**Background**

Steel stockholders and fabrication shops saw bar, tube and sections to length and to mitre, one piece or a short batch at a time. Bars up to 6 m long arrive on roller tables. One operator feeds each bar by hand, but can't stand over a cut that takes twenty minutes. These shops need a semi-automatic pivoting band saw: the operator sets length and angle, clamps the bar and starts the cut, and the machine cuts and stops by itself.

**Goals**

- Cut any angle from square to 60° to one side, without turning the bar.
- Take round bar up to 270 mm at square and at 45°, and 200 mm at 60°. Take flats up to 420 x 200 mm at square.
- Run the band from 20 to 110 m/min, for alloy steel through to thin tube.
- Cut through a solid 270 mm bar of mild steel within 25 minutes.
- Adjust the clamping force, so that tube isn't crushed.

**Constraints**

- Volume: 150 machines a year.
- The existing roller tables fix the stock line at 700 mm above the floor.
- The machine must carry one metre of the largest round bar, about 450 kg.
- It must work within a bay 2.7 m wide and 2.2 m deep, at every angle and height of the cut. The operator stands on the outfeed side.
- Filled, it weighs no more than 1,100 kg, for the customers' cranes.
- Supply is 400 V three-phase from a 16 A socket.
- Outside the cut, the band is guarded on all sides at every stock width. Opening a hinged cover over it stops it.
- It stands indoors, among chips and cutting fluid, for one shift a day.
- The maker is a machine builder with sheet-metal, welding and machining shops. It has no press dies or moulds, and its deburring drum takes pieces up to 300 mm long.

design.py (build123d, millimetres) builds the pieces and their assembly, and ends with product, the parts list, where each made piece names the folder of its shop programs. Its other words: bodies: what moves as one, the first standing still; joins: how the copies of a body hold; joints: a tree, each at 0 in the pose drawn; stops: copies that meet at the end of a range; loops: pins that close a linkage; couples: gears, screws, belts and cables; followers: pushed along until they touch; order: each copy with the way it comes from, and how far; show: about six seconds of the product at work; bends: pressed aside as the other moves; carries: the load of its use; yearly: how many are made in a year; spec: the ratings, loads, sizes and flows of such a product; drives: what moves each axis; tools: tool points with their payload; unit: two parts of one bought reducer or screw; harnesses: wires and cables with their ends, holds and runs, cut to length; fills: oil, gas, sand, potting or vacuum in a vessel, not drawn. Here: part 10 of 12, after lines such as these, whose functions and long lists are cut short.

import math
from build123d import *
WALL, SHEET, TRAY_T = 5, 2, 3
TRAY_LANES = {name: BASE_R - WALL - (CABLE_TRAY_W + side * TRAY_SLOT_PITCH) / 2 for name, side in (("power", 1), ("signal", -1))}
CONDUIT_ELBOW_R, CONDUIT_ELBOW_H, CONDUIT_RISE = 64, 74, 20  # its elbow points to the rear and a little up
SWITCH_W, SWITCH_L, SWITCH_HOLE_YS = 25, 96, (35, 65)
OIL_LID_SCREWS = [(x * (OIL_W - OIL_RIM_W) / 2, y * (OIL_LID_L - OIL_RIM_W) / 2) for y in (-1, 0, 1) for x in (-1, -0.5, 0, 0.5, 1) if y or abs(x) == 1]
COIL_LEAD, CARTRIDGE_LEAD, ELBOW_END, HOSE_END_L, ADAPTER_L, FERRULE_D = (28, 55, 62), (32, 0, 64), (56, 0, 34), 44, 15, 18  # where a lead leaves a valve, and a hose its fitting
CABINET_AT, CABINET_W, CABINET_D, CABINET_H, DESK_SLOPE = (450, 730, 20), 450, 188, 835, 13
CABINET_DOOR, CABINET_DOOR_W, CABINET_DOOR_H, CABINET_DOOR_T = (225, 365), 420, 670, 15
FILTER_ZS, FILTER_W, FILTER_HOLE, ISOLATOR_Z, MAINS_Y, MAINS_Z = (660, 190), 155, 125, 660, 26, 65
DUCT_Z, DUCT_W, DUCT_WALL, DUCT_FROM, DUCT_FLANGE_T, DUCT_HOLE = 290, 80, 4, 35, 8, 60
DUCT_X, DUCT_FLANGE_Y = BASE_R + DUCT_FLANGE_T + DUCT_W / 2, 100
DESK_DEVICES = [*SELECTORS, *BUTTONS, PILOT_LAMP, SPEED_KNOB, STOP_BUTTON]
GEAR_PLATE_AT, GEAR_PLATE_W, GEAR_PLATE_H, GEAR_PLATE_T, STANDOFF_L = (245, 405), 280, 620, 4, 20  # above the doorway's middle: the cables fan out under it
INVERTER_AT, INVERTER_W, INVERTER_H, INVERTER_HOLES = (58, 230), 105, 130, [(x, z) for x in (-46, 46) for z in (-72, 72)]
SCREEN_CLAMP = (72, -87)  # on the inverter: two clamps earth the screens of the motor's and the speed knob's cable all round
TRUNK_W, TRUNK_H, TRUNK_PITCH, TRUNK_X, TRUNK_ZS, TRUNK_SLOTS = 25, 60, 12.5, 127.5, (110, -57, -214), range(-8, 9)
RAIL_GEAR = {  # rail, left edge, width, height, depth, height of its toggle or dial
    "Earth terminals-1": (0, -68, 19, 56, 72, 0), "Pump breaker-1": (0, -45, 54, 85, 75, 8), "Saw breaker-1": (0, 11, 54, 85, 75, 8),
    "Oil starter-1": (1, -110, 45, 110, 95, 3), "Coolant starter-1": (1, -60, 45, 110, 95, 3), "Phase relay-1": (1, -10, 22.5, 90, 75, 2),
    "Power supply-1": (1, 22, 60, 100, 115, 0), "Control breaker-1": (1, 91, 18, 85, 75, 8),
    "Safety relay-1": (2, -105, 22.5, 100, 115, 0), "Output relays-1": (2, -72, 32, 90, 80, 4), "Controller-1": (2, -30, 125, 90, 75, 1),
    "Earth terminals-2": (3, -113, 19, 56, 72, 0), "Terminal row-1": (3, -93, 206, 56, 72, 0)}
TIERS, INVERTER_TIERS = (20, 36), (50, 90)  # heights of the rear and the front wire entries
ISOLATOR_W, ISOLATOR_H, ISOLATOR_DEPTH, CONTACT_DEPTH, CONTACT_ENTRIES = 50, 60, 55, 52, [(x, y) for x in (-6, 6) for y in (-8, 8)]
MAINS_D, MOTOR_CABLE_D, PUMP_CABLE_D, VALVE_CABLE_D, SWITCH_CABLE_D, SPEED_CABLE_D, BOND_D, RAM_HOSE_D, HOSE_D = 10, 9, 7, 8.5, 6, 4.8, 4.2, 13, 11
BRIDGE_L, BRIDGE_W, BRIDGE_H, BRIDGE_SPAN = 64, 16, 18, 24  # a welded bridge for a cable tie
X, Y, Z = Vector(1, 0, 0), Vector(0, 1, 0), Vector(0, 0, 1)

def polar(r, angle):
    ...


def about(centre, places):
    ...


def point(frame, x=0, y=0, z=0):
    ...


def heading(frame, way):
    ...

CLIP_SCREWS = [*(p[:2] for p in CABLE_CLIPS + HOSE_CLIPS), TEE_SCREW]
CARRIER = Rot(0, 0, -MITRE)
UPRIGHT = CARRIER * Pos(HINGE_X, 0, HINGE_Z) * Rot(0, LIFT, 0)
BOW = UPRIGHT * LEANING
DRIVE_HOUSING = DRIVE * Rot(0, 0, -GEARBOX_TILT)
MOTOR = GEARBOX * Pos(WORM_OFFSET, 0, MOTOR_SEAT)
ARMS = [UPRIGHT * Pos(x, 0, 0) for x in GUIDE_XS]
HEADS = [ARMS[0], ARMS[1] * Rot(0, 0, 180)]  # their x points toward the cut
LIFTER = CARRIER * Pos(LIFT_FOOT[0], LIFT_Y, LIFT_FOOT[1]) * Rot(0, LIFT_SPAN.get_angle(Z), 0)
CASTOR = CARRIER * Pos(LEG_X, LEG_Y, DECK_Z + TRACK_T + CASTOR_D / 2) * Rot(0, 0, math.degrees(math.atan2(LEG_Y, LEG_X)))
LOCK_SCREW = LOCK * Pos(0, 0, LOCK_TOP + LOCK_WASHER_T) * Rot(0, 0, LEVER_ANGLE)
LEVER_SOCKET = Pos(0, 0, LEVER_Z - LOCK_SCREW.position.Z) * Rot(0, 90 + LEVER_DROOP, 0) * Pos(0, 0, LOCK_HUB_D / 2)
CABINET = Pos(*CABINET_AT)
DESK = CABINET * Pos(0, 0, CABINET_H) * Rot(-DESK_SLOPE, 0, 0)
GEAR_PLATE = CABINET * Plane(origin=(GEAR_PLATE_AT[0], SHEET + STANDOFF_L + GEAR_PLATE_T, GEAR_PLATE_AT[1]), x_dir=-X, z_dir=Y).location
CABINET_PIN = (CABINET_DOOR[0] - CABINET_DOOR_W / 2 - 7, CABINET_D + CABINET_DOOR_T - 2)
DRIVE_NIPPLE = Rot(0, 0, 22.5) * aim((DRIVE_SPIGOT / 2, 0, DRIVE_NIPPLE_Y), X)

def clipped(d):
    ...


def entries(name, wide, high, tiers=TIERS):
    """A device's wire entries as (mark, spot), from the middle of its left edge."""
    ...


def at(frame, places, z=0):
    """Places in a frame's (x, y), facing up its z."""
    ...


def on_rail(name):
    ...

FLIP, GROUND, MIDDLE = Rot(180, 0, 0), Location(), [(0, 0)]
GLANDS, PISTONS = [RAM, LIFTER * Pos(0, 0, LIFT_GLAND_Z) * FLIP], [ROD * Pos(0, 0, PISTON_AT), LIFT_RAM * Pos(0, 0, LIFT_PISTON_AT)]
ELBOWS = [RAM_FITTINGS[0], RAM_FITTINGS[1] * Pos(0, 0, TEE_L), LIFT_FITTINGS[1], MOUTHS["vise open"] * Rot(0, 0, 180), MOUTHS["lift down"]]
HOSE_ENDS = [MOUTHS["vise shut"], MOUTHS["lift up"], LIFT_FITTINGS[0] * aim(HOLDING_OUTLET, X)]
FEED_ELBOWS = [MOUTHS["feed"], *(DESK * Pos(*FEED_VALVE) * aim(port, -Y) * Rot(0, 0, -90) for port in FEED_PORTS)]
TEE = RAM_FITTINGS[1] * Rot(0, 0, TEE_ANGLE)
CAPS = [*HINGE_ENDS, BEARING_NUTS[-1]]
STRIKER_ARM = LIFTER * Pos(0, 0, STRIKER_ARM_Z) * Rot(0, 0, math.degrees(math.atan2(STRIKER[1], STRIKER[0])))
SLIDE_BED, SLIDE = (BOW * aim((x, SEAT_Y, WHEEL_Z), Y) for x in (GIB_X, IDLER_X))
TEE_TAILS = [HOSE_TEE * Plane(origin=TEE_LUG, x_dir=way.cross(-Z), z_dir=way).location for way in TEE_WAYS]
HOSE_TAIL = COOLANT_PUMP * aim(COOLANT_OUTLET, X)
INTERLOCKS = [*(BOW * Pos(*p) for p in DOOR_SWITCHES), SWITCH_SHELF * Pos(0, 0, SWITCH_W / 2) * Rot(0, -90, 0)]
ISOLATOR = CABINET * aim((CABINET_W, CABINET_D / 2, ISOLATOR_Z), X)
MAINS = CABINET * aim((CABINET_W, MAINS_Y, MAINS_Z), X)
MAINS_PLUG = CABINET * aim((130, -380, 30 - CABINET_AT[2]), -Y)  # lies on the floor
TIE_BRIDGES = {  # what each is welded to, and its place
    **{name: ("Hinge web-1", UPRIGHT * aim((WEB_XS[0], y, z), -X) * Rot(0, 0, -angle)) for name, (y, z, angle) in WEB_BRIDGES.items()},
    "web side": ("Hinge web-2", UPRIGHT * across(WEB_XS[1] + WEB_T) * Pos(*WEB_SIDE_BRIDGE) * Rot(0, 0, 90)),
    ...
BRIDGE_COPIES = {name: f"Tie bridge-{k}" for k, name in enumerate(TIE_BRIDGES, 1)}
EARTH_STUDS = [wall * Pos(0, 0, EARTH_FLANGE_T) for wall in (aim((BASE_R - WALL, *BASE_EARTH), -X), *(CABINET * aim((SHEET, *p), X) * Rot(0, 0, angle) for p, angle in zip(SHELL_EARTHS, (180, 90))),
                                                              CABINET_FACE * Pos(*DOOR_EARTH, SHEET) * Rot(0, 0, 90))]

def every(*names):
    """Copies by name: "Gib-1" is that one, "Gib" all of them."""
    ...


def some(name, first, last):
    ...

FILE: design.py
# ======== Order of assembly
# Each weldment is welded, machined and coated before anything is fitted to it, and clips, hose ends and the door's earth nut go on with their hose or cable; the steps run these together
def put(names, way=None, travel=60, frame=GROUND, **more):
    """A step: names, split by commas, come from way; a list of moves in place of way is a path from their place outward."""
    step = {"put": every(*names.split(", ")), **more}
    if isinstance(way, list):
        step["path"] = [heading(frame, move) for move in way]
    elif way is not None:
        step |= {"from": heading(frame, way), "travel": travel}
    return step


def group(name, *steps):
    return {"group": name, "steps": list(steps)}


def bridges_on(base):
    return ", ".join(BRIDGE_COPIES[name] for name, (welded_to, _) in TIE_BRIDGES.items() if welded_to == base)


def guide_steps(k):
    head, arm, one, pair = HEADS[k], ARMS[k], k + 1, (2 * k + 1, 2 * k + 2)

    def both(name):
        return ", ".join(f"{name}-{n}" for n in pair)

    return group(f"guide {one}", put(f"Guide head-{one}"), put(f"Back bearing inner-{one}, Back bearing outer-{one}", Z, 40, head), put(f"Back bearing pin-{one}", Y, 80, head),
                 put(f"Back pin screw-{one}", Z, 30, head), put(both("Pad jack"), Y, 40, head), put(both("Guide pin"), -Z, 60, head), put(f"{both('Side bearing inner')}, {both('Side bearing outer')}", -Z, 30, head), put(both("Guide pin clip"), -X, 30, head),
                 put(both("Carbide pad"), -Z, 30, head), *[put(f"Guide pin screw-{n}, Pad screw-{n}", way, 45, head) for n, way in zip(pair, (-Y, Y))],
                 group(f"arm {one}", put(f"Guide arm-{one}"), put(f"Arm hook-{one}", Y, 40, arm), put(f"Arm foot-{one}", -Z, 30, arm), put(f"Arm gusset-{one}", -Y, 30, arm)),
                 put(f"@arm {one}", Z, 30, arm), put(f"{both('Guide head screw')}, Coolant tap-{one}", [Z * 50, Y * 60], frame=arm), put(f"Hose clip-{k + 5}", [Z * 20, Y * 60], frame=arm),
                 put(f"Nozzle-{one}", X, 30, head), put(f"Coolant plug-{one}", -X, 30, head))


def cylinder_steps(k, name, rod):
    """Gland, and piston on its rod."""
    n, frame = k + 1, GLANDS[k]
    return [group(f"{name} gland", put(f"Rod gland-{n}"), put(f"Rod seal-{n}", -Z, 60, frame), put(f"Rod wiper-{n}", -Z, 60, frame), put(f"Gland O-ring-{n}", Z, 60, frame)),
            group(f"{name} ram", put(f"Piston-{n}"), put(f"Piston seal-{n}, Piston O-ring-{n}", -Z, 60, frame), put(rod, -Z, 80, frame), put(f"Piston nut-{n}", Z, 60, frame))]


def cap_steps(k, *onward):
    """Washer, nut and cap on a bearing; onward: the way out, once they are off the shaft."""
    nut, screws = k + 1 + k // 2, some("Cap screw", 4 * k + 1, 4 * k + 4)
    return [put(names, [heading(CAPS[k], Z * out), *onward]) for names, out in (
        (f"Lock washer-{nut}", 34), (f"Bearing nut-{nut}", 30), (f"Bearing cap-{k + 1}", 24), (f"{screws}, Bearing nipple-{k + 3}", 30))]


def door_steps(k, door, leaves, welded):
    one, screws = k + 1, [2 * n - u for n in leaves for u in (0, 1)]
    return [put(door), put(f"{some('Door stiffener', 2 * k + 1, 2 * k + 2)}, {some('Latch pin', 2 * k + 1, 2 * k + 2)}, Door lip-{one}", Y, 40, BOW), welded, put(f"Door buffer-{one}", Y, 40, BOW),
            put(", ".join(f"Door leaf-{n}" for n in leaves), -Y, 40, BOW), put(", ".join(f"Door leaf screw-{n}" for n in screws), -Y, 30, BOW),
            put(", ".join(f"Door leaf nut-{n}" for n in screws), Y, 30, BOW), put(f"Door handle-{one}", -Y, 40, BOW),
            put(f"Handle screw-{2 * k + 1}, Handle screw-{2 * k + 2}", Y, 40, BOW)]


UNDER_DESK = [heading(DESK, -Z) * 18, heading(DESK, Y) * 70, Z * -200, Y * 250]
order = [
    put("Base floor"), put("Floor nut, Foot beam", -Z), put("Bulkhead, Tank runner, Tank stop, Levelling nut", Z, 100),
    group("left wall", put("Left wall"), put("Left wall nut", X, 20)), put("@left wall", -X),
    group("right wall", put("Right wall"), put("Right wall nut, Cable tray, Earth stud-1", -X, 20),
          put(bridges_on("Right wall-1"), X, 20), put(bridges_on("Cable tray-1"), Z, 200)), put("@right wall", X, 160),
    group("front wall", put("Front wall"), put("Port stud", Y, 20)), put("@front wall", -Y, 150),
    group("deck", put("Deck"), put("Deck rib, Drain lip", -Z), put(bridges_on("Deck-1"), -Z, 100), put(BRIDGE_COPIES["rib"], -Z),
          put("Bed pad, Lock post, Deck lug", Z), put("Pan side", -X), put("Pan rim", X), put("Pan front", -Y)), put("@deck", Z, 200), put("Rear wall", Y, 150),
    put("Tray gusset", -Y, 150), put("Rear gusset", Y, 150), put("Tray bar", Z, 80),
    put("Levelling bolt, Rear levelling bolt", [Z * 90, X * 1200]), put("Dowel-1, Dowel-2", Z, 80), put("Conduit gland", X), put("Conduit nut", [X * -180, Y * 1100]),
    put("Port cover", [Y * 30, X * -70, Y * 1100]), put("Port nut", [Y * 30, X * -70, Y * 1100]), put("Junction box", [X * 30, Y * -500]), put("Junction box screw", [X * 60, Y * -500]),
    put("Grommet", -X, 30), put("Bulkhead grommet", [X * -12, Z * -30, X * -150, Y * -500]), put("Feed grommet", X, 60), put("Drain screen, Track", Z, 120), put("Track washer", Z, 120), put("Track screw", Z, 120),
    group("swivel housing", put("Swivel housing"), put("Swivel cup-1, Swivel cone-1", Z), put("Swivel cup-2, Swivel cone-2", -Z), put("Swivel seal", Z), put("Bearing nipple-1", Y)),
    put("@swivel housing", Z, 160), put("Swivel screw", Z, 120),
    put("Drip tray", Z, 80), put("Tray washer", Z), put("Tray screw", Z, 80), put("Rear tray", Z, 100), put("Rear tray screw", [Y * -20, Z * 120]),
    put("Lower lock jaw", Z), put("Lock jaw screw, Mitre stop pin", Z, 90), put("Stop pin screw", [X * 40, Z * 90]),
    group("carrier", put("Carrier"), put("Pedestal, Stop block, Switch post, Foot lug", Z), put(BRIDGE_COPIES["carrier"], Z, 140), put(BRIDGE_COPIES["leg"], -Z), put("Carrier leg", -Z), put("Fork plate", -Z), put("Fork cheek", -Z),
          group("castor", put("Castor"), put("Castor bush-1", -X, 30, CASTOR), put("Castor bush-2", X, 30, CASTOR)), put("@castor", -Z), put("Castor pin", X, 90, CASTOR), put("Castor pin screw", Y, 300, CASTOR),
          put("Conduit end", X, 90, CARRIER), put("Conduit screw", Y, 300, CARRIER), put("Swivel spindle", -Z, 140), put("Lock disc", -Z, 180),
          put("Spindle screw, Stop nut", Z, 220), put("Stop bolt", Z, 160),
          put("Cut end switch, Switch plunger", Y, 80, CARRIER), put("Limit switch screw-3, Limit switch screw-4", Y, 80, CARRIER),
          put("Limit switch nut-3, Limit switch nut-4", [Y * -10, Z * 140], frame=CARRIER)),
    put("@carrier", Z, 220), *[put(name, [Z * -70, X * -150, Y * -700]) for name in ("Grease shield", "Swivel lock washer", "Swivel nut")],
    put("Upper lock jaw", [Z * 34, Y * -600]), put("Lever washer", Z, 240), put("Lock screw", Z, 240),
    put("Lock lever", [heading(LOCK_SCREW * LEVER_SOCKET, Z) * 30, Z * 220]), put("Lever pin", [Y * -60, Z * 220], frame=LOCK_SCREW),
    group("oil tank", put("Oil tank"), put("Oil baffle", Z, 100), put("Oil tank front", -Y), put("Oil tank end", Y), put("Oil tank rim", Z), put("Oil tank skid", -Z),
          put("Tank socket-1, Tank socket-2", -Y), put("Drain plug-1, Sight glass-1", -Y), put("Lid gasket", Z)),
    group("oil pump", put("Pump motor case, Pump motor shaft"), put("Pump coupling", X), put("Bell housing", X, 100), put("Bell screw-1, Bell screw-4", [X * 22, Y * 80]), put("Bell screw-2, Bell screw-3", [X * 22, Y * -80]),
          put("Gear pump, Gear pump shaft", X), put("Gear pump screw", X, 100), put("Suction elbow", Y, 80), put("Pipe union-1", -Y, 80), put("Pressure pipe", -Y, 80)),
    group("manifold", put("Manifold"), put("Return O-ring", -Z, 20), put("Gallery plug, Ram hose end-1", -X), put("Pipe union-2, Ram hose end-2, Feed hose end", X),
          put("Crossing plug-1, Crossing plug-2, Crossing plug-3, Hose adapter-4, Hose adapter-5", Y), put("Ram elbow-4, Ram elbow-5", Y),
          put("Crossing plug-4, Pressure switch, Hose adapter-6", -Y), put("Feed elbow-1", -Y),
          put("Check valve", Z), put("Reducing valve", Z), put("Directional valve, Lift valve", Z, 100), put("Vise valve screw, Lift valve screw", Z, 200)),
    group("tank lid", put("Oil tank lid"), put("Return pipe", -Z), put("Suction grommet", Z), put("@oil pump", Z, 100),
          put("Pump motor bolt-1, Pump motor bolt-2", [Z * 17, Y * -300]), put("Pump motor bolt-3, Pump motor bolt-4", [Z * 17, Y * 100]),
          put("Suction pipe", -Z, 180), put("Strainer", -Z), put("@manifold", [X * -20, Z * 220]), put("Manifold screw, Filler cap", Z, 240), put("Pump gauge, Relief valve, Lowering valve", Z, 200)),
    group("power pack", put("@oil tank"), put("@tank lid", Z, 120), put(some("Oil lid screw", 1, 5), [Z * 18, Y * -60]), put(some("Oil lid screw", 6, len(OIL_LID_SCREWS)), Z, 260)),
    put("@power pack", [Z * 8, Y * -700]), put("Oil tank bolt", [Z * 215, Y * -700]),
    group("coolant tank", put("Coolant tank"), put("Clinch nut", [Z * -20, Y * -200]), put("Weir", Y, 220), put("Coolant tank end", -Y), put("Coolant tank face", Y),
          put("Tank handle, Tank socket-3, Tank socket-4", Y), put("Drain plug-2, Sight glass-2", Y), put("Pump plate, Chip box", Z), put("Pump plate screw", Z, 140),
          group("coolant pump", put("Coolant pump"), put("Inlet strainer", -Z)), put("@coolant pump", Z, 300),
          put("Coolant pump screw", Z, 170), put("Hose tail", Z, 200, HOSE_TAIL), put("Hose clip-1", Z, 200, HOSE_TAIL)),
    group("side chute", put("Side chute"), put("Chute stay", -Z, 160)), put("@side chute", -X, 80), put("Side chute bolt", -X, 540),
    group("moving jaw", put("Moving jaw"), put("Jaw foot", -X), put("Jaw rib", Z, 160)),
    group("roller", put("Roller shaft"), put("Roller bearing inner-1, Roller bearing outer-1", -X), put("Roller", X, 540), put("Roller bearing inner-2, Roller bearing outer-2", X),
          put("Roller circlip-1", -X), put("Roller circlip-2", X)),
    group("vise slide", put("Vise slide"), put("Slide nipple", -Z), *[put(names, way, 30) for k, way in ((1, X), (2, -X))
          for names in (f"Slide wiper-{k}", f"Wiper plate-{k}", f"Wiper screw-{2 * k - 1}, Wiper screw-{2 * k}")]),
    *cylinder_steps(0, "vise", "Vise rod"),
    group("vise cylinder", put("Vise barrel"), put("Barrel flange", X), put("Barrel cap", -X), put("Port boss-1, Port boss-2", -Z),
          put("@vise ram", X, 300), put("@vise gland", X, 480), put("Rod nut", X)),
    group("vise", put("Bed top"), put("Bed nose, Bed tail", -Z), put("Bed front", -Y), put("Bed sole", -Z), put("Bed rear", Y), put("Table bar", Y),
          put("Dowel-3, Dowel-4", Z), put("Cutting table", Z), put("Table washer", -Z), put("Table screw", -Z, 220), put("Fixed jaw", X, 200), put("Fixed jaw screw", X, 200),
          put("@vise slide", [Z * -30, X * -100, Z * -220]), put("@vise cylinder", -X, 460), put("Vise barrel screw", -X, 660),
          put("@moving jaw", Z, 200), put("Jaw washer", Z, 200), put("Jaw screw", Z, 220),
          put("Gauge tee, Hose adapter-1", -Z, 140), put("Hose adapter-2", -Z, 140), put("Ram elbow-1, Ram elbow-2", -Z, 140), put("Vise gauge", [heading(TEE, X) * 15, Y * 200]),
          put("Roller bracket", -Y), put("Roller bracket screw", -Y), put("@roller", -Y), put("Roller screw", -Y, 90)),
    put("@vise", Z, 300), put("Bed bolt-1, Bed bolt-2", [Z * 42, X * 100, Z * -5, Y * -310, Z * 500]), put("Bed bolt-3, Bed bolt-4", [Z * 42, X * -100, Z * -5, Y * -310, Z * 500]),
    group("slatted chute", put("Chute side-1"), put("Slat bar, Chute apron", X), put("Chute side-2", X, 140), put("Slat", Z, 150)), put("@slatted chute", [Z * 2, Y * 20, Z * 460]),
    *[put(f"{name}-{k}", [Z * 18, X * aside, Z * 500]) for k, aside in ((2, -500), (1, -150)) for name in ("Chute washer", "Chute bolt")],
    group("drive head", put("Drive housing"), put("Drive cup-1, Drive cone-1", -Y, 40, BOW), put("Drive cup-2, Drive cone-2", Y, 60, BOW), put("Wheel seal-1", -Y, 40, BOW),
          put("Bearing nipple-2", Z, 60, DRIVE_HOUSING * DRIVE_NIPPLE), put("Drive shaft", -Y, 260, BOW), put("Lock washer-3", Y, 170, BOW), put("Bearing nut-3", Y, 170, BOW), put("Wheel key, Gear key", X, 90, BOW)),
    group("idler wheel", put("Idler wheel"), put("Idler cup-1, Idler cone-1", -Y, 40, BOW), put("Idler cup-2, Idler cone-2", Y, 40, BOW), put("Wheel seal-2", Y, 40, BOW)),
    group("tension slide", put("Tension slide"), put("Idler axle", Z, 200, SLIDE), put("Axle pin", Y, 110, SLIDE), put("Tracking washer, Tracking lock screw", X, 60, SLIDE),
          put("Tracking bolt, Tracking lock nut", X, 80, SLIDE)),
    guide_steps(0), guide_steps(1),
    group("bow", put("Bow plate"), put("Drive boss, Slide bed", -Y, 40, BOW), put("Backbone, Thrust block", Y, 40, BOW), put("Backbone cap", Y, 100, BOW), put("Hinge web", Y, 200, BOW),
          put("Idler rib, Thrust rib, Drive rib", Y, 400, BOW), put("Front hinge arm", -Z, 200, UPRIGHT), put("Rear hinge arm", Y, 40, UPRIGHT), put("Head lug", [X * -40, Z * -480], frame=UPRIGHT),
          put(bridges_on("Hinge web-1"), [X * -50, Z * -480], frame=UPRIGHT), put(bridges_on("Hinge web-2"), [X * 20, Y * 250], frame=UPRIGHT),
          put("Top rim, Idler wall, Throat wall", -Y, 100, BOW), put("Idler rim, Drive rim, Rail post", -Y, 100, BOW), put("Mouth plate, Gap strip", -Y, 160, BOW),
          put("Blade channel", -Y, 160, BOW), put("Fascia", -Y, 80, BOW),
          put("Rail pad", -Y, 120, UPRIGHT), put("Idler spout, Drive spout", -Z, 80, BOW),
          put("Nameplate", -Y, 80, BOW), put("Nameplate cap", -Y, 80, BOW), put("Drain hose", -Z, 100, BOW), put("Trip nut", -Z, 120, UPRIGHT), put("Trip screw", -Z, 120, UPRIGHT),
          put("Door switch-1", [Y * -20, X * -10, Y * -180], frame=BOW), put("Door switch-2", X, 30, BOW),
          put("Door switch screw-1, Door switch screw-2", [X * -40, Y * -180], frame=BOW), put("Door switch screw-3, Door switch screw-4", X, 40, BOW),
          put("Backbone grommet", [Z * -12, Y * 400], frame=BOW), put("Cable clip, Coolant hose holder", Y, 400, BOW), put(some("Clip screw", 1, len(CLIP_SCREWS) - 1), Y, 400, BOW),
          put("@drive head", Y, 400, BOW), put("Drive housing bolt-3", [Y * 26, Z * 80, X * 400], frame=BOW),
          put("Drive housing bolt-1, Drive housing bolt-2, Drive housing bolt-4", [Y * 26, X * 400], frame=BOW), put("Gearbox case, Worm wheel, Worm", Y, 400, BOW),
          put("Gearbox bolt-1, Gearbox bolt-2", [Y * -26, Z * -35, X * 400], frame=BOW), put("Gearbox bolt-3, Gearbox bolt-4", [Y * -26, Z * 35, X * 400], frame=BOW),
          put("Shaft cover", Y, 300, BOW), put("Shaft cover bolt", Y, 300, BOW), put("Motor case, Motor shaft", Z, 320, MOTOR), put("Motor bolt-1, Motor bolt-2", [Z * -21, Y * 25, X * 400], frame=MOTOR),
          put("Motor bolt-3, Motor bolt-4", [Z * -21, Y * -25, X * 400], frame=MOTOR),
          put("Drive wheel", -Y, 140, BOW), put("End washer-1", -Y, 100, BOW), put("End bolt-1", -Y, 120, BOW),
          put("@tension slide", Y, 440, BOW), put("Gib", Y, 340, BOW), put("Gib screw, Gib nipple", Y, 340, BOW), put("@idler wheel", -Y, 160, BOW), *cap_steps(2, heading(BOW, Y * -100)),
          put("Load cell", -X, 100, BOW), put("Load cell screw", -X, 100, BOW), put("Tension gauge", [Z * 15, Y * 500], frame=BOW),
          *[put(name, -X, 80, BOW) for name in every("Disc spring", "Thrust bearing", "Thrust washer")],
          put("Set collar", Y, 400, BOW), put("Tension screw", -X, 200, BOW), put("Collar screw", Y, 400, BOW), put("Handwheel", -X, 60, BOW), put("Handwheel pin", Y, 320, BOW),
          put("Brush post", -Y, 160, BOW), *[put(name, [Y * 24, Z * -200], frame=BOW) for name in ("Brush washer", "Brush bolt")], put("Chip brush", -Y, 140, BOW), put("Brush screw", -Y, 160, BOW),
          put("Frame leaf", -Y, 80, BOW), put("Frame leaf screw", -Y, 80, BOW),
          group("rail", put("Guide rail"), put("Guide stop", Y, 30, UPRIGHT)), put("@rail", -Y, 100, UPRIGHT), put("Rail screw, Jack screw, Rail stop, Rail scale", -Y, 120, UPRIGHT),
          group("left guard", put("Left guard"), put("Guard hood", -Z, 60, UPRIGHT), put("Guard sleeve", -Z, 60, UPRIGHT), put("Sleeve screw", [Y * -12, Z * -40], frame=UPRIGHT), put("Sleeve nut", Y, 20, UPRIGHT)),
          put("@left guard", [X * 112, Z * -14, X * 60, Y * -200], frame=UPRIGHT),
          put("@guide 1", [Z * 24, Y * -120], frame=UPRIGHT), put("@guide 2", [Z * 24, Y * -120], frame=UPRIGHT),
          put("Blade", in_place="wound"),  # an endless band, laid over the slack wheels and up into the guides
          put("Keeper screw", [Y * 20, Z * -80, Y * 500], frame=UPRIGHT), put("Clamp plate", [Y * 5, Z * -60, Y * 500], frame=UPRIGHT), put("Heel screw", Y, 400, UPRIGHT), put("Guide knob", -Y, 120, UPRIGHT),
          put("Right guard", [Z * 34, Y * -160], frame=UPRIGHT),
          *[put(f"Guard screw-{2 * k + 1}, Guard screw-{2 * k + 2}", [X * -12, *way], frame=head) for k, (head, way) in enumerate(zip(HEADS, ([Z * 40, Y * -200], [Z * -200])))],
          put("Hinge seal-1", [Y * 20, Z * -200], frame=UPRIGHT), put("Hinge seal-2", [Y * -20, Z * -200], frame=UPRIGHT)),
    put("@bow", Z, 500), put("Hinge shaft", Y, 700, CARRIER), put("Pedestal screw", [Z * 24, X * -150, Y * 900], frame=CARRIER),
    put("Hinge cone-1, Hinge cup-1", [Y * -34, X * -700, Y * 900], frame=UPRIGHT), *cap_steps(0, heading(UPRIGHT, X * -700), heading(UPRIGHT, Y * 900)),
    put("Hinge cone-2, Hinge cup-2", Y, 500, CARRIER), *cap_steps(1, heading(CARRIER, Y * 500)), *cylinder_steps(1, "lift", "Lift rod"),
    group("lift cylinder", put("Lift barrel"), put("Lift cap", -Z, 60, LIFTER), put("Foot eye", -Z, 60, LIFTER), put("Port boss-3, Switch bracket", -Y, 60, LIFTER), put("Port boss-4", X, 60, LIFTER),
          put("Eye bush", Y, 60, LIFTER), *[put(name, Z, 260, LIFTER) for name in ("@lift ram", "Stop tube", "@lift gland", "Head nut")], put("Height switch, Switch lever", -Y, 40, LIFTER),
          put("Limit switch screw-1, Limit switch screw-2", -Y, 50, LIFTER), put("Limit switch nut-1, Limit switch nut-2", Y, 60, LIFTER),
          put("Striker arm", Z, 100, LIFTER), put("Striker arm screw", -X, 60, STRIKER_ARM), put("Rod eye", Z, 60, LIFTER),
          put("Striker bar", -Z, 500, LIFTER), put("Height dog", -Z, 400, LIFTER), put("Dog knob", -Y, 60, LIFTER), put("Hose adapter-3", X, 40, LIFTER), put("Ram elbow-3", X, 40, LIFTER)),
    put("@lift cylinder", [X * -110, Y * 700], frame=CARRIER), put("Cylinder pin", [Y * -70, X * -60, Y * 900], frame=CARRIER), put("Pin circlip", Y, 20, CARRIER),
    group("holding valve", put("Holding valve"), put("Ram hose end-3", Z, 40, HOSE_ENDS[2])), put("@holding valve", [Y * -14, Z * 15, X * -300, Y * 700], frame=LIFTER),
    *[put(name, [Z * 120, Y * 900]) for name in ("Mitre pointer", "Pointer screw")],
    group("tee", put("Hose tee"), *[put(f"Hose clip-{k}", Z, 30, tail) for k, tail in enumerate(TEE_TAILS, 2)]),
    *[put(name, [Y * 14, X * -90, Y * 400], frame=BOW) for name in ("@tee", f"Clip screw-{len(CLIP_SCREWS)}")],
    group("idler door", *door_steps(0, "Idler door", (1, 2, 3, 4), put("Switch tongue-1", Y, 40, BOW))),
    group("drive door", *door_steps(1, "Drive door", (5, 6), put("Switch tab", -Y, 40, BOW)), put("Switch tongue-2", Y, 40, BOW), put("Tongue screw", -Y, 40, BOW)),
    # Cams and their nuts are screwed onto the knobs with the doors open, here and on the cabinet; listed with the doors shut
    put("Latch nut", -Y, 200, BOW), put("Latch cam-1", [X * -6, Y * -200], frame=BOW), put("Latch cam-2", [X * 6, Y * -200], frame=BOW), put("Latch washer", -Y, 200, BOW),
    put("@idler door", [Y * -30, Z * 8, Y * -200], frame=BOW), put("@drive door", -Y, 200, BOW), put("Leaf pin", [X * 50, Y * -200], frame=BOW), put("Latch knob", -Y, 200, BOW),
    group("gear plate", put("Gear plate"), put("Inverter, Breaker rail, DIN rail, Riser trunking", Y, 30), put("Trunking", Y, 160), put("Inverter screw, DIN rail screw, Trunking screw", Y, 160),
          put(", ".join(RAIL_GEAR), Y, 160)),
    group("cabinet door", put("Cabinet door"), put("Hinge socket", -X, 20), *[put(name, -Y, 30) for name in ("Earth stud-4, Switch tongue-3", "Door seal", "Earth washer-4", "Earth nut-4, Cabinet lock nut")]),
    group("cabinet", put("Cabinet shell"), put("Standoff, Switch shelf", Y, 200), put(bridges_on("Cabinet shell-1"), Y, 200), put("Earth stud-2, Earth stud-3", [X * 60, Y * 200]),
          group("cabinet floor", put("Cabinet floor"), put("Foot nut", Z, 20), put(bridges_on("Cabinet floor-1"), Z, 30)), put("@cabinet floor", -Z, 30),
          put("Cabinet front", Y, 20), put("Desk", Z, 80), put("Hinge post, Doorway lip-1", Y, 20), put("Doorway lip-2", Y, 20),
          put("Cabinet foot", -Z, 30), put("Filter grille", -X, 40), put("Filter fan, Isolator, Mains gland", X, 80), put("Gland nut", [X * -60, Y * 200]),
          put("Feed valve", Z, 80, DESK), put("Feed valve screw", UNDER_DESK), put("Hose adapter-7, Hose adapter-8", -Y, 60, DESK), put("Feed elbow-2, Feed elbow-3", -Y, 60, DESK),
          put("Stop disc", Z, 120, DESK), put("Selector, Red button, Button, Pilot lamp, Speed knob, Stop button", Z, 120, DESK),
          put("Selector contacts, Button contacts-1, Button contacts-2", UNDER_DESK),
          put("Button contacts-3, Button contacts-4, Lamp holder, Potentiometer, Stop contacts", [UNDER_DESK[0], *UNDER_DESK[2:]])),
    group("duct", put("Duct"), put("Duct cap", -Y, 20), put("Duct flange-1", -X, 20), put("Duct flange-2", Y, 20), put("Feed hose holder", Z), put("Feed clip screw", Z)),
    put("@duct", Y, 500), put(some("Duct bolt", 1, 4), X, 400),
    put("@cabinet", Y, 300), put(some("Duct bolt", 5, 8), [Y * -30, X * 500]), put("Duct nut, Duct grommet-2", [Y * 30, X * 20, Y * 250]),
    put("Isolator body", [X * -17, Z * -55, Y * 45, X * -16, Y * 150]), put("@gear plate", [Y * 5, Z * (CABINET_DOOR[1] - GEAR_PLATE_AT[1]), Y * 250]), put("Gear plate screw", Y, 250),
    put("Tie bar", Y, 250), put("Tie bar screw", Y, 250), put("Mains plug", X, 400),
    # Each cable is drawn in by its bare end, from its unit to the cabinet, while base, motor and trunking are open
    put("Duct grommet-1", [X * -100, Y * 900]), put("Riser lid", Y, 200), put("Trunking lid", Y, 200), put("Door switch-3", Y, 150), put("Door switch screw-5, Door switch screw-6", [Z * 35, Y * 150]),
    *[step for name in ("Earth washer", "Earth nut") for step in (put(f"{name}-1", [X * -180, Y * 1100]), put(f"{name}-2, {name}-3", [X * 60, Y * 200]))],
    put("Motor lid", Y, 200, MOTOR), put("Motor lid screw", Y, 200, MOTOR),
    put("@coolant tank", Y, 1200), put("Tank hatch", [Y * 10, X * -30, Y * 600]), put("Hatch screw", [Y * 15, X * -30, Y * 600]),
    put("Access panel", [Y * -10, Z * -60, Y * -200]), put("Panel screw", [Y * -15, Z * -1, Y * -200]),
    put("Cabinet cam", [X * -30, Y * 100]), put("Cam screw", [Y * -10, X * -30, Y * 100]), put("@cabinet door", [Z * 24, Y * 100], turn={"at": point(CABINET, *CABINET_PIN), "axis": Z, "angle": 90}), put("Cabinet lock, Lock insert", Y, 40),
]


# ======== Wiring and hoses
# Supplies
#   400 V, three phases and earth, 6 A, from a 16 A socket: plug, cord 4 x 1.5, gland, isolator, two breakers.
#   24 V DC, 5 A, its 0 V earthed: the power supply and its 4 A breaker, for controller, safety relay, contactor coils, valves, switches and the fan.
#   Earth: from the earth terminals to inverter, power supply, pumps, base and cabinet, and from the cabinet to its door; the blade motor's earth core bonds the bow.
#   Each stud takes one lug, on a flange that is capped for painting.
# Loads
#   Blade motor 1.5 kW, 3.5 A: inverter; screened 4 x 1.5, unbroken, its screen earthed in the motor's gland and under the screen clamp.
#   Oil pump 0.75 kW, 1.9 A, and coolant pump 0.12 kW, 0.4 A: a starter each; 4 x 1 with an M12 power plug, so that the tanks come out.
#   Vise and lift valves, three coils of 1.25 A, one at a time; loading and lowering valves, 0.75 A each: output relays; 8 x 0.75 with an M17 plug to the junction box, then an M12 lead each (pins 4 and 3).
#   Holding valve on the lift cylinder, 0.6 A: the lowering valve's relay; 2 x 0.75, M12 (pins 4 and 3).
#   Vise pressure switch, through the junction box, and blade tension switch, both M12 (pins 1 and 4); height and cut end switches, pre-wired with 2 x 0.75: controller inputs.
#   The cabinet door's interlock, the stop button and the wheel doors' interlocks (4 x 0.5 each; M12, pins 1 to 2 and 3 to 4), in series in two channels: safety relay, which drops the inverter's torque, both starters and the valves.
#   Selectors, buttons and pilot lamp: controller; reset button: safety relay; speed knob: inverter, screened 3 x 0.25. Filter fan 0.2 A: terminal row.
# Oil, 5 L/min at 50 bar: strainer, pump, pipe, manifold; two hoses to each cylinder, and a holding valve under the lift's piston.
#   The relief valve's coil is on only while a cylinder is driven; else the pump's oil goes to the tank at 3 bar, 25 W.
#   The vise moves only while its selector is held; its check valve keeps it shut, and the pressure switch has it topped up.
#   The lift's rod side is always open to the tank, so the pump cannot press the bow down.
#   The bow sinks only by its weight, through the holding, lowering and feed valves; that oil refills the rod side through the tank gallery, and the rest returns.
#   The feed valve's back pressure carries a set share of the weight (25 bar would carry all), and so limits the force on the teeth.
# Coolant, 0.5 bar: pump, one hose teed to both taps; back over the deck, through screen and chip box, and over the weir.

# ---- Connections
TAGS = {"Q1": "Isolator body-1", "Q2": "Oil starter-1", "Q3": "Coolant starter-1", "F1": "Saw breaker-1", "F2": "Pump breaker-1", "F3": "Control breaker-1", "T1": "Inverter-1", "T2": "Power supply-1",
        "K1": "Safety relay-1", "K2": "Controller-1", "K3": "Output relays-1", "K4": "Phase relay-1", "X1": "Terminal row-1", "X2": "Earth terminals-1", "X3": "Earth terminals-2"}
DESK_TAGS = {  # the marks of each device under the desk
    "vise": "13 14 24", "bow": "13 14 24", "coolant": "13 14", "stop": "11 12", "start": "13 14", "pump": "13 14", "reset": "13 14", "lamp": "X1 X2", "speed": "1 2 3", "emergency": "11 12 21 22"}
FEEDER, POWER, SUPPLY, RETURN, SIGNAL = "2.5 mm2 black 600 V", "1.5 mm2 black 600 V", "0.75 mm2 blue", "0.75 mm2 blue-white", "0.5 mm2 blue"
EARTH, BOND = "1.5 mm2 green-yellow 600 V", "4 mm2 green-yellow flex"
PHASES = [(k + 1, 2 * k + 1, 2 * k + 2, letter, colour) for k, (letter, colour) in enumerate(zip("UVW", ("brown", "black", "grey")))]  # number, pole in, pole out, motor's letter, core
VALVE_NETS = [("SHUT", 29, "green", 1.25), ("OPEN", 30, "yellow", 1.25), ("LIFT", 31, "grey", 1.25), ("LOAD", 32, "pink", 0.75), ("LOWER", 33, "red", 1.35)]  # terminal, core, amps
# Plug-in bridges join these terminals of X1: 59 to 70 (+24V), 71 to 80 (0V), 37 to 40 (SAFE, 24 V behind the safety relay), 33 to 35 (LOWER),
# and in the safety channels 11 to 12, 14 to 15, 51 to 52 and 54 to 55; others join the five relays' A2, and their 11.
# Each row: net, wire, amps, and the terminals that it links in turn; where a wire goes on, both share a twin ferrule.
POWER_NETS = [
    *[row for n, into, out, letter, _ in PHASES for row in (
        (f"SAW L{n}", POWER, 3.5, f"F1.{out} T1.L{n}"), (f"PUMPS L{n}", POWER, 2.3, f"F2.{out} Q2.{into} Q3.{into}"), (f"PUMPS L{n}", POWER, 0.3, f"F2.{out} T2.L{n} K4.L{n}"),
        (f"OIL {letter}", POWER, 1.9, f"Q2.{out} X1.{n}"), (f"COOLANT {letter}", POWER, 0.4, f"Q3.{out} X1.{n + 3}"))],
    ("PE", EARTH, 0, "earth.7 X3.2"), ("PE", BOND, 0, "earth.8 T1.PE1"), ("PE", EARTH, 0, "earth.9 T2.PE")]
CONTROL_NETS = [
    ("DC", SUPPLY, 3, "T2.L+ F3.1"), ("+24V", SUPPLY, 3, "F3.2 X1.70"), ("0V", RETURN, 3, "T2.M1 X1.80"), ("0V>PE", EARTH, 0, "T2.M2 X3.5"), ("+24V", SUPPLY, 2.5, "X1.60 K1.33"),
    *[("+24V", SIGNAL, 0.2, f"X1.{k} {pin}") for k, pin in enumerate(("K1.A1", "K1.13 K1.23", "K2.L+", "K2.2L", "K4.11", "Q2.95", "T1.RA"), 61)],
    *[("0V", RETURN, 0.2, f"X1.{k} {pin}") for k, pin in enumerate(("K1.A2", "K2.M", "K3.A2", "Q2.A2", "Q3.A2", "T1.COM"), 72)],
    ("SAFE", SUPPLY, 2.5, "K1.34 X1.37"), ("SAFE", SUPPLY, 2, "X1.38 K3.11"), ("SAFE", SIGNAL, 0.5, "X1.39 K2.1L"), ("SAFE", SIGNAL, 0.01, "X1.40 K2.I8"),
    ("STO1", SIGNAL, 0.02, "K1.14 T1.STO1"), ("STO2", SIGNAL, 0.02, "K1.24 T1.STO2"), ("GUARD A4", SIGNAL, 0.05, "X1.16 K1.S12"), ("GUARD B4", SIGNAL, 0.05, "X1.56 K1.S22"),
    *[row for k, (net, way, _, amps) in enumerate(VALVE_NETS, 1) for row in ((f"{net} RELAY", SIGNAL, 0.01, f"K2.Q{k} K3.{k}"), (net, SUPPLY, amps, f"K3.{k}4 X1.{way}"))],
    ("OIL ON", SIGNAL, 0.2, "K2.Q6 Q2.A1"), ("COOLANT ON", SIGNAL, 0.2, "K2.Q7 Q3.A1"),
    *[(net, SIGNAL, 0.01, pins) for net, pins in (
        ("RUN", "K2.Q8 T1.RUN"), ("HEIGHT", "X1.21 K2.I1"), ("CUT END", "X1.23 K2.I2"), ("TENSION", "X1.25 K2.I3"), ("CLAMPED", "X1.28 K2.I4"),
        ("SEQUENCE OK", "K4.14 K2.I5"), ("OIL OK", "Q2.96 Q3.95"), ("PUMPS OK", "Q3.96 K2.I6"), ("READY", "T1.RB K2.I7"))]]
DESK_NETS = [
    ("+24V", SIGNAL, 0.1, "X1.69 vise.13 bow.13 coolant.13 start.13 stop.11 pump.13"), ("LAMP", SIGNAL, 0.02, "K2.Q9 lamp.X1"), ("0V", RETURN, 0.02, "X1.78 lamp.X2"),
    *[(f"I{k}", SIGNAL, 0.01, f"{pin} K2.I{k}") for k, pin in enumerate(("vise.14", "vise.24", "bow.14", "bow.24", "coolant.14", "stop.12", "start.14", "pump.14"), 9)],
    *[(net, SIGNAL, 0.05, pins) for net, pins in (
        ("GUARD A1", "X1.12 emergency.11"), ("GUARD A2", "emergency.12 X1.13"), ("GUARD B1", "X1.52 emergency.21"), ("GUARD B2", "emergency.22 X1.53"),
        ("RESET 1", "K1.S33 reset.13"), ("RESET 2", "reset.14 K1.S34"))]]


def interlock_cores(k, *ways):
    """Both channels through the k-th switch of the safety chain."""
    nets = [f"GUARD {channel}{n}" for channel in "AB" for n in (k - 1, k)]
    return [[net, pin, str(way), colour, 0.05] for net, pin, way, colour in zip(nets, "1234", ways, ("brown", "white", "blue", "black"))]

def switch_cores(net, way):
    return [["+24V", "1", str(way + 40), "brown", 0.01], [net, "4", str(way), "blue", 0.01]]


def motor_cores(name, amps, pins, ways):
    lives = [[f"{name} {letter}", pin, str(way), colour, amps] for (*_, letter, colour), pin, way in zip(PHASES, pins, ways)]
    return [*lives, ["PE", "PE", str(ways[3]), "green-yellow", 0]]


# Cables that end under the terminals: kind, diameter, web of the tie bar, cores (net, pin at the unit, terminal, colour, amps)
SWITCH_CABLE, INTERLOCK_CABLE, PUMP_CABLE = "2x0.75 grey PUR chain cable", "4x0.5 grey PUR chain cable", "4x1 black PUR cable"
SIGNAL_CABLES = {
    "holding": (SWITCH_CABLE, SWITCH_CABLE_D, 8, [["LOWER", "4", "35", "brown", 0.6], ["0V", "3", "75", "blue", 0.6]]),
    "junction": ("8x0.75 grey PUR cable", VALVE_CABLE_D, 6, [["+24V", "7", "70", "brown", 0.01], ["0V", "8", "71", "blue", 2], ["CLAMPED", "6", "28", "white", 0.01],
                                                             *[[net, str(k), str(way), colour, min(amps, 1.25)] for k, (net, way, colour, amps) in enumerate(VALVE_NETS, 1)]]),
    "tension": (SWITCH_CABLE, SWITCH_CABLE_D, 3, switch_cores("TENSION", 25)), "cut end": (SWITCH_CABLE, SWITCH_CABLE_D, 2, switch_cores("CUT END", 23)),
    "height": (SWITCH_CABLE, SWITCH_CABLE_D, 1, switch_cores("HEIGHT", 21)),
    "drive door": (INTERLOCK_CABLE, SWITCH_CABLE_D, -2, interlock_cores(4, 15, 16, 55, 56)), "idler door": (INTERLOCK_CABLE, SWITCH_CABLE_D, -3, interlock_cores(3, 13, 14, 53, 54))}
PUMP_CABLES = {"coolant pump": (PUMP_CABLE, PUMP_CABLE_D, -8, motor_cores("COOLANT", 0.4, "123", (4, 5, 6, "X3:12"))),
               "oil pump": (PUMP_CABLE, PUMP_CABLE_D, -9, motor_cores("OIL", 1.9, "123", (1, 2, 3, "X3:9")))}
MAINS_CORD, MOTOR_CABLE, SPEED_CABLE = "4x1.5 black rubber cable", "4x1.5 black screened PUR chain cable", "3x0.25 grey screened cable"
MAINS_CORES = [*[[f"L{n}", f"L{n}", str(into), colour, 6] for n, into, _, _, colour in PHASES], ["PE", "PE", "2", "green-yellow", 0]]
MOTOR_CORES = motor_cores("BLADE", 3.5, ("U1", "V1", "W1"), ("U", "V", "W", "PE2"))
SPEED_CORES = [["SPEED 0V", "1", "GND", "white", 0.001], ["SPEED", "2", "AI", "green", 0.001], ["SPEED 10V", "3", "10V", "brown", 0.001]]
OIL_HOSE, COOLANT_HOSE = "black hydraulic hose", "grey braided PVC hose"
SLEEVED = "a numbered sleeve on each lead"
COLLAR_SUNK, ENTRY_LEAD, SLOT_SHARE = 4, 9, 0.7  # a wire runs straight out of its terminal, and keeps in line with its slot for this share of the way
JACKET_L = 10  # a jacket goes on so far past its last hold


# ---- Ends, holds and runs
def spots(frame, *places):
    return [point(frame, *place) for place in places]


def end_on(name, by, frame, place, out, **more):
    return {"on": every(name)[0], "by": by, "at": point(frame, *place), "out": heading(frame, out), **more}


def elbow(k, unit, **more):
    """A hose's crimped elbow on the k-th adapter, which sits in that unit. Of two elbows on a hose that passes a hole, one is crimped on after threading."""
    return end_on(unit, "fitting", (ELBOWS + FEED_ELBOWS)[k - 1], ELBOW_END, X, drawn=every("Ram elbow", "Feed elbow")[k - 1], **more)


def straight(name, frame, length=HOSE_END_L):
    return end_on(name, "fitting", frame, (0, 0, length), Z)


def lug(k):
    return end_on(f"Earth stud-{k}", "ring M6", EARTH_STUDS[k - 1], (0, 0, 0), X, row=heading(EARTH_STUDS[k - 1], Z))


def stripped(frame, place, along, **more):
    return {"by": "strip", "at": point(frame, *place), "along": heading(frame, along), **more}


def hold(frame, place, along, **how):
    """With neither a clip nor a tie, a loose breakout."""
    return {**{key: every(name)[0] for key, name in how.items()}, "at": point(frame, *place), "along": heading(frame, along)}


def girth(*lines):
    return 1.2 * math.hypot(*lines) if len(lines) > 1 else lines[0]


def on_bridges(names, *lines, aside=0):
    """Ties on the bridges of these names, round lines of these diameters; aside makes room for a second tie."""
    return {name: hold(TIE_BRIDGES[name][1], (aside, aside, BRIDGE_H + girth(*lines) / 2), X, tie=BRIDGE_COPIES[name]) for name in names.split(", ")}


def in_grommet(name, wall, hole, along=Z):
    return hold(wall, (*hole, WALL / 2), along, by=name)


def in_clips(piece, places, d, first=1):
    return {f"clip {k}": hold(place, clipped(d), X, by=f"{piece}-{k}") for k, place in enumerate(places, first)}


def dressed(*via, **more):
    """A run that is bent by hand along its points, and cut to suit."""
    return {"via": list(via), "dressed": True, **more}


def laid_in(duct, *via):
    return dressed(*via) | {"in": duct}


def covered(cover, *via):
    return {"via": list(via), "cover": cover}


def cable(kind, d, start, finish, cores=None):
    return {"kind": kind, "d": d, "from": start, "to": finish, **({"cores": cores} if cores else {})}


def tails(kind, cores, jacket, end, k=2):
    """A cable's cores from the end of its jacket on; k is 1 at the unit and 2 in the cabinet."""
    size = kind.split()[0].partition("x")[2]
    return [[core[0], f"{jacket}.{core[k]}", f"{end}.{core[k]}", f"{size} mm2 {core[3]}", core[4]] for core in cores]


def linked(nets):
    return [[net, a, b, wire, amps] for net, wire, amps, pins in nets for a, b in zip(pins.split(), pins.split()[1:])]


def device(tag):
    """Its wire entries on the gear plate, as (mark, spot)."""
    copy = TAGS[tag]
    if copy in RAIL_GEAR:
        frame, sizes = on_rail(copy), RAIL_GEAR[copy][2:4]
    elif tag == "T1":
        frame, sizes = GEAR_PLATE * Pos(INVERTER_AT[0] - INVERTER_W / 2, INVERTER_AT[1]), (INVERTER_W, INVERTER_H, INVERTER_TIERS)
    else:
        frame, sizes = ISOLATOR * Pos(-ISOLATOR_W / 2, 0, -SHEET - ISOLATOR_DEPTH), (ISOLATOR_W, ISOLATOR_H)
    return [(mark, point(GEAR_PLATE.inverse() * frame, *spot)) for mark, spot in entries(copy.rpartition("-")[0], *sizes)]


ENTRIES = {tag: device(tag) for tag in TAGS}


def terminal(tag, mark, lower=False):
    """Its entry on the gear plate; a through terminal has an upper and a lower one."""
    return [spot for name, spot in ENTRIES[tag] if name == mark][-1 if lower else 0]


def ferrules(tag, marks, out):
    """Wires in a device's terminals, their collars half sunk; a mark such as X3:9 is a neighbour's."""
    pins = {mark: terminal(*[tag, *mark.split(":")][-2:], out.Y < 0) - out * COLLAR_SUNK for mark in marks}
    middle = [(min(row) + max(row)) / 2 for row in zip(*pins.values())]
    return end_on(TAGS[tag], "ferrule", GEAR_PLATE, middle, out, pins={mark: point(GEAR_PLATE, *spot) for mark, spot in pins.items()})


def before(end, reach):
    return end["at"] + end["out"] * reach


def trunked(name, after, layer, riser, nets, feed=(), ends=(), holds=(), runs=(), cables=()):
    """A harness in one layer of the trunking. Each wire leaves by the slot next to its terminal, and changes rows in the left (-1) or right (1) riser; feed is a run that comes down that riser."""
    ends, holds, runs, wires, rows = dict(ends), dict(holds), list(runs), linked(nets), {}
    for wire in wires:
        for k in (1, 2):
            tag, mark = wire[k].split(".")
            if tag in TAGS:
                x, z, _ = terminal(tag, mark)
                row = min(range(len(TRUNK_ZS)), key=lambda n: abs(TRUNK_ZS[n] - z))
                slot = min(TRUNK_SLOTS, key=lambda n: abs(n * TRUNK_PITCH - x))
                fork = f"{'ABC'[row]}{TRUNK_SLOTS.index(slot) + 1}"
                rows.setdefault(row, {}).setdefault((slot * TRUNK_PITCH, fork, tag), []).append(mark)
                wire[k] = f"{tag} {fork}.{mark}"
    down, within = list(feed), {}
    for row, exits in sorted(rows.items()):
        z, forks, branches = TRUNK_ZS[row], {}, []
        for (x, fork, tag), marks in sorted(exits.items(), reverse=riser > 0):
            end = ends[f"{tag} {fork}"] = ferrules(tag, marks, Y if z > terminal(tag, marks[0]).Y else -Y)
            if len(branches) < len(exits) - 1:
                forks[fork] = hold(GEAR_PLATE, (x + riser * TRUNK_PITCH, z, layer), X)
            corner, knee = point(GEAR_PLATE, x, z, layer), before(end, ENTRY_LEAD)
            branches.append([*list(forks)[-1:], corner, corner + Vector(0, knee.Y - corner.Y, knee.Z - corner.Z) * SLOT_SHARE, knee, f"{tag} {fork}"])
        turn_in = [point(GEAR_PLATE, riser * TRUNK_X, z, layer), *(list(forks)[:1] or branches.pop())]
        holds |= forks
        runs += [dressed(*branch) for branch in branches]
        runs += [dressed(*hop) if k else laid_in(f"Trunking-{row + 1}", *hop) for k, hop in enumerate(zip(forks, list(forks)[1:]))]  # the first hop is the fullest
        if not down:
            down = turn_in[::-1]
        elif row == max(rows):
            runs.append(dressed(*down, *turn_in, **within))
        else:
            fork = f"riser {'ABC'[row]}"
            holds[fork] = hold(GEAR_PLATE, (riser * TRUNK_X, z + TRUNK_W, layer), Y)
            runs += [dressed(*down, fork, **within), dressed(fork, *turn_in)]
            down = [fork]
        within = {"in": f"Riser trunking-{1 + (riser > 0)}"}
    return {"name": name, "after": after, "ends": ends, "holds": holds, "runs": runs, "wires": wires, "cables": list(cables)}


def screened(tier, marks):
    """A cable's clamp on the inverter, the end of its screen, and its cores' run into the terminals."""
    clamp, end = Vector(*INVERTER_AT, INVERTER_TIERS[tier]) + SCREEN_CLAMP, ferrules("T1", marks, -Y)
    run = dressed("screen", before(end, COLLAR_SUNK - SCREEN_CLAMP[1] - INVERTER_H / 2), "T1")
    return {"screen": stripped(GEAR_PLATE, clamp - X * JACKET_L, X), "T1": end}, {"screen clamp": hold(GEAR_PLATE, clamp, X, by="Inverter")}, [["screen clamp", JACKET_L, "screen"], run]


# ---- In the cabinet: 400 V lies low in the trunking and takes the left riser, 24 V lies over it and takes the right one
SIDE_LAYER, POWER_LAYER, CONTROL_LAYER, DESK_LAYER = 11, TIERS[0], TIERS[1], 49
CORD_COIL, CORD_COIL_R, CORD_TURNS = (290, -240), 140, 3.5  # four metres of cord, coiled on the floor behind the cabinet
LOOM_D, LOOM_LEAD = 9, 14  # the desk's loom, and how far before its device a branch leaves it


def mains_harnesses():
    """The cord goes straight to the isolator; its earth core is the longest."""
    holds = {"gland": hold(MAINS, (0, 0, 14), Z, by="Mains gland"), "gland nut": hold(MAINS, (0, 0, -6), Z, by="Mains gland"), **on_bridges("cord 1, cord 2, cord 3", MAINS_D)}
    steps, floor, top = round(CORD_TURNS * 18), MAINS_D / 2 - CABINET_AT[2], holds["cord 3"]["at"]
    coil = [(*about(CORD_COIL, [polar(CORD_COIL_R, 180 - 20 * k)])[0], floor + (MAINS_D + 1) * k / 18) for k in range(steps - 6)]
    ends = {"plug": end_on("Mains plug", "screw", MAINS_PLUG, (0, 0, 0), -Z, drawn="Mains plug-1"), "jacket": stripped(GROUND, top + Z * 2 * JACKET_L, Z),
            "Q1": ferrules("Q1", "135", -Y), "X2": ferrules("X2", "2", Y)}
    bends = {"Q1": before(ends["Q1"], 44), "X2": before(ends["X2"], 34)}
    cord = {"name": "Mains cord", "after": "Mains plug-1", "ends": ends, "holds": holds,
            "runs": [["plug", 3400, *spots(CABINET, (130, -340, 10), *coil, (545, -95, 30), (530, MAINS_Y - 15, MAINS_Z)), "gland", 20, "gland nut", 226, "cord 1", 142, "cord 2", 141, "cord 3", 2 * JACKET_L, "jacket"],
                     *[dressed("jacket", Vector(top.X, top.Y, bend.Z), bend, tag) for tag, bend in bends.items()]],
            "cables": [cable(MAINS_CORD, MAINS_D, "plug", "jacket", MAINS_CORES)],
            "wires": tails(MAINS_CORD, MAINS_CORES[:3], "jacket", "Q1") + tails(MAINS_CORD, MAINS_CORES[3:], "jacket", "X2")}
    ends = {"Q1": ferrules("Q1", "246", Y), "F2": ferrules("F2", "135", Y), "F1": ferrules("F1", "135", Y)}
    out, pump, saw = (end["at"] for end in ends.values())
    feeder = {"name": "Feeder", "after": "Mains plug-1", "ends": ends,
              "runs": [dressed("Q1", out + Z * 22, Vector(out.X, pump.Y, out.Z + 22), pump + Z * 55, "F2", cover="ties"), dressed("F2", pump + Z * 40, saw + Z * 40, "F1")],
              "wires": linked([(f"ON L{n}", FEEDER, 6, f"Q1.{out} F2.{into} F1.{into}") for n, into, out, *_ in PHASES])}
    return [cord, feeder]


def desk_harnesses():
    """A loom along the cabinet's back, with a branch up into each device; the speed knob's cable is tied under it."""
    holds, ends, runs = on_bridges("desk 1, desk 2, desk 3", LOOM_D), {}, []
    drop, line = holds["desk 3"]["at"], holds["desk 1"]["at"]
    blocks = every("Selector contacts", "Button contacts", "Lamp holder", "Potentiometer", "Stop contacts")
    for (tag, marks), copy, place in zip(DESK_TAGS.items(), blocks, at(DESK, DESK_DEVICES, -SHEET - CONTACT_DEPTH)):
        ends[tag] = end_on(copy, "ferrule", place, (0, 0, 0), -Z, pins=dict(zip(marks.split(), spots(place, *CONTACT_ENTRIES))))
    knob = ends.pop("speed")
    first, *branches, last = [[Vector(end["at"].X, line.Y, line.Z), before(end, LOOM_LEAD + 6), tag] for tag, end in ends.items()]
    for corner, bend, tag in branches:
        holds[f"under {tag}"] = hold(GROUND, corner - X * LOOM_LEAD, X)
        runs.append(dressed(f"under {tag}", corner, bend, tag))
    spine = sorted(holds, key=lambda name: holds[name]["at"].X)
    runs += [dressed("desk 3", *first), dressed("desk 3", first[0], *spine[1:], *last, cover="ties")]
    feed = ["desk 3", drop - Z * 25, *spots(GEAR_PLATE, *[(TRUNK_X, TRUNK_ZS[0] + z, high) for z, high in ((70, sum(INVERTER_TIERS) / 2), (30, sum(INVERTER_TIERS) / 2), (12, DESK_LAYER))])]
    knob_ends, knob_holds, knob_runs = screened(1, [core[2] for core in SPEED_CORES])
    speed = {"name": "Speed knob", "after": "Mains plug-1", "ends": {"knob": knob, **knob_ends}, "holds": on_bridges("desk 1, desk 2, desk 3", SPEED_CABLE_D, aside=-7) | knob_holds,
             "runs": [["knob", 145, "desk 1", 148, "desk 2", 120, "desk 3", 168, "screen clamp"], *knob_runs],
             "cables": [cable(SPEED_CABLE, SPEED_CABLE_D, "knob", "screen", SPEED_CORES)], "wires": tails(SPEED_CABLE, SPEED_CORES, "screen", "T1")}
    return [trunked("Desk", "Mains plug-1", DESK_LAYER, 1, DESK_NETS, feed, ends, holds, runs), speed]


def side_harness():
    """The leads of the door's interlock and of the fan enter the left riser from its side."""
    holds, cores = on_bridges("interlock", SWITCH_CABLE_D), interlock_cores(1, 11, 12, 21, 22)
    x, z, high = point(GEAR_PLATE.inverse(), *holds["interlock"]["at"])
    ends = {"switch": end_on("Door switch-3", "M12 4", INTERLOCKS[2], (0, SWITCH_L, 0), Y), "jacket": stripped(GEAR_PLATE, (x, z - 2 * JACKET_L, high), Y),
            "fan": end_on("Filter fan", "lead", GEAR_PLATE, (GEAR_PLATE_AT[0] - CABINET_W + 58, TRUNK_ZS[2], SIDE_LAYER), X)}
    nets = [*[(net, f"0.5 mm2 {colour}", amps, f"jacket.{pin} {way}") for (net, pin, _, colour, amps), way in zip(cores, ("K1.S11", "X1.11", "K1.S21", "X1.51"))],
            ("+24V", "0.5 mm2 red", 0.2, "fan.1 X1.59"), ("0V", "0.5 mm2 black", 0.2, "fan.2 X1.71")]
    runs = [["switch", 110, "interlock", 2 * JACKET_L, "jacket"], dressed("fan", "C1")]
    feed = ["jacket", *spots(GEAR_PLATE, (x, z - 30, high), (x, TRUNK_ZS[1], SIDE_LAYER), (-TRUNK_X, TRUNK_ZS[1], SIDE_LAYER))]
    return trunked("Interlock and fan", "Mains plug-1", SIDE_LAYER, -1, nets, feed, ends, holds, runs, [cable(INTERLOCK_CABLE, SWITCH_CABLE_D, "switch", "jacket", cores)])


# ---- From the cabinet to the units: motor cables and 24 V cables keep to lanes of their own in the tray and the duct
POWER_LANE, SIGNAL_LANE = TRAY_LANES.values()
BOND_WEB, FAN_SLACK, LEAD_D, HOSE_RISES = -11, 24, 5, (0, 28)
GLAND_ARC = [(x, 0, z) for x, z in about((CONDUIT_ELBOW_R, CONDUIT_ELBOW_H - CONDUIT_ELBOW_R), [polar(CONDUIT_ELBOW_R + 2, angle) for angle in (112, 158)])]
BOW_LINES, CARRIER_LINES = [MOTOR_CABLE_D, HOSE_D, *[SWITCH_CABLE_D] * 3], [RAM_HOSE_D] * 2 + [SWITCH_CABLE_D] * 3
SIGNAL_LINES, POWER_LINES = [d for _, d, *_ in SIGNAL_CABLES.values()], [PUMP_CABLE_D, PUMP_CABLE_D, BOND_D]


def through_duct(lane, u, v, reach):
    """From a lane of the tray to so far inside the cabinet; (u, v) is the place in both grommets."""
    return spots(GROUND, (lane, DUCT_FLANGE_Y - u, DUCT_Z + v), (DUCT_X + u, DUCT_FLANGE_Y - u, DUCT_Z + v), (DUCT_X + u, CABINET_AT[1] + reach, DUCT_Z + v))
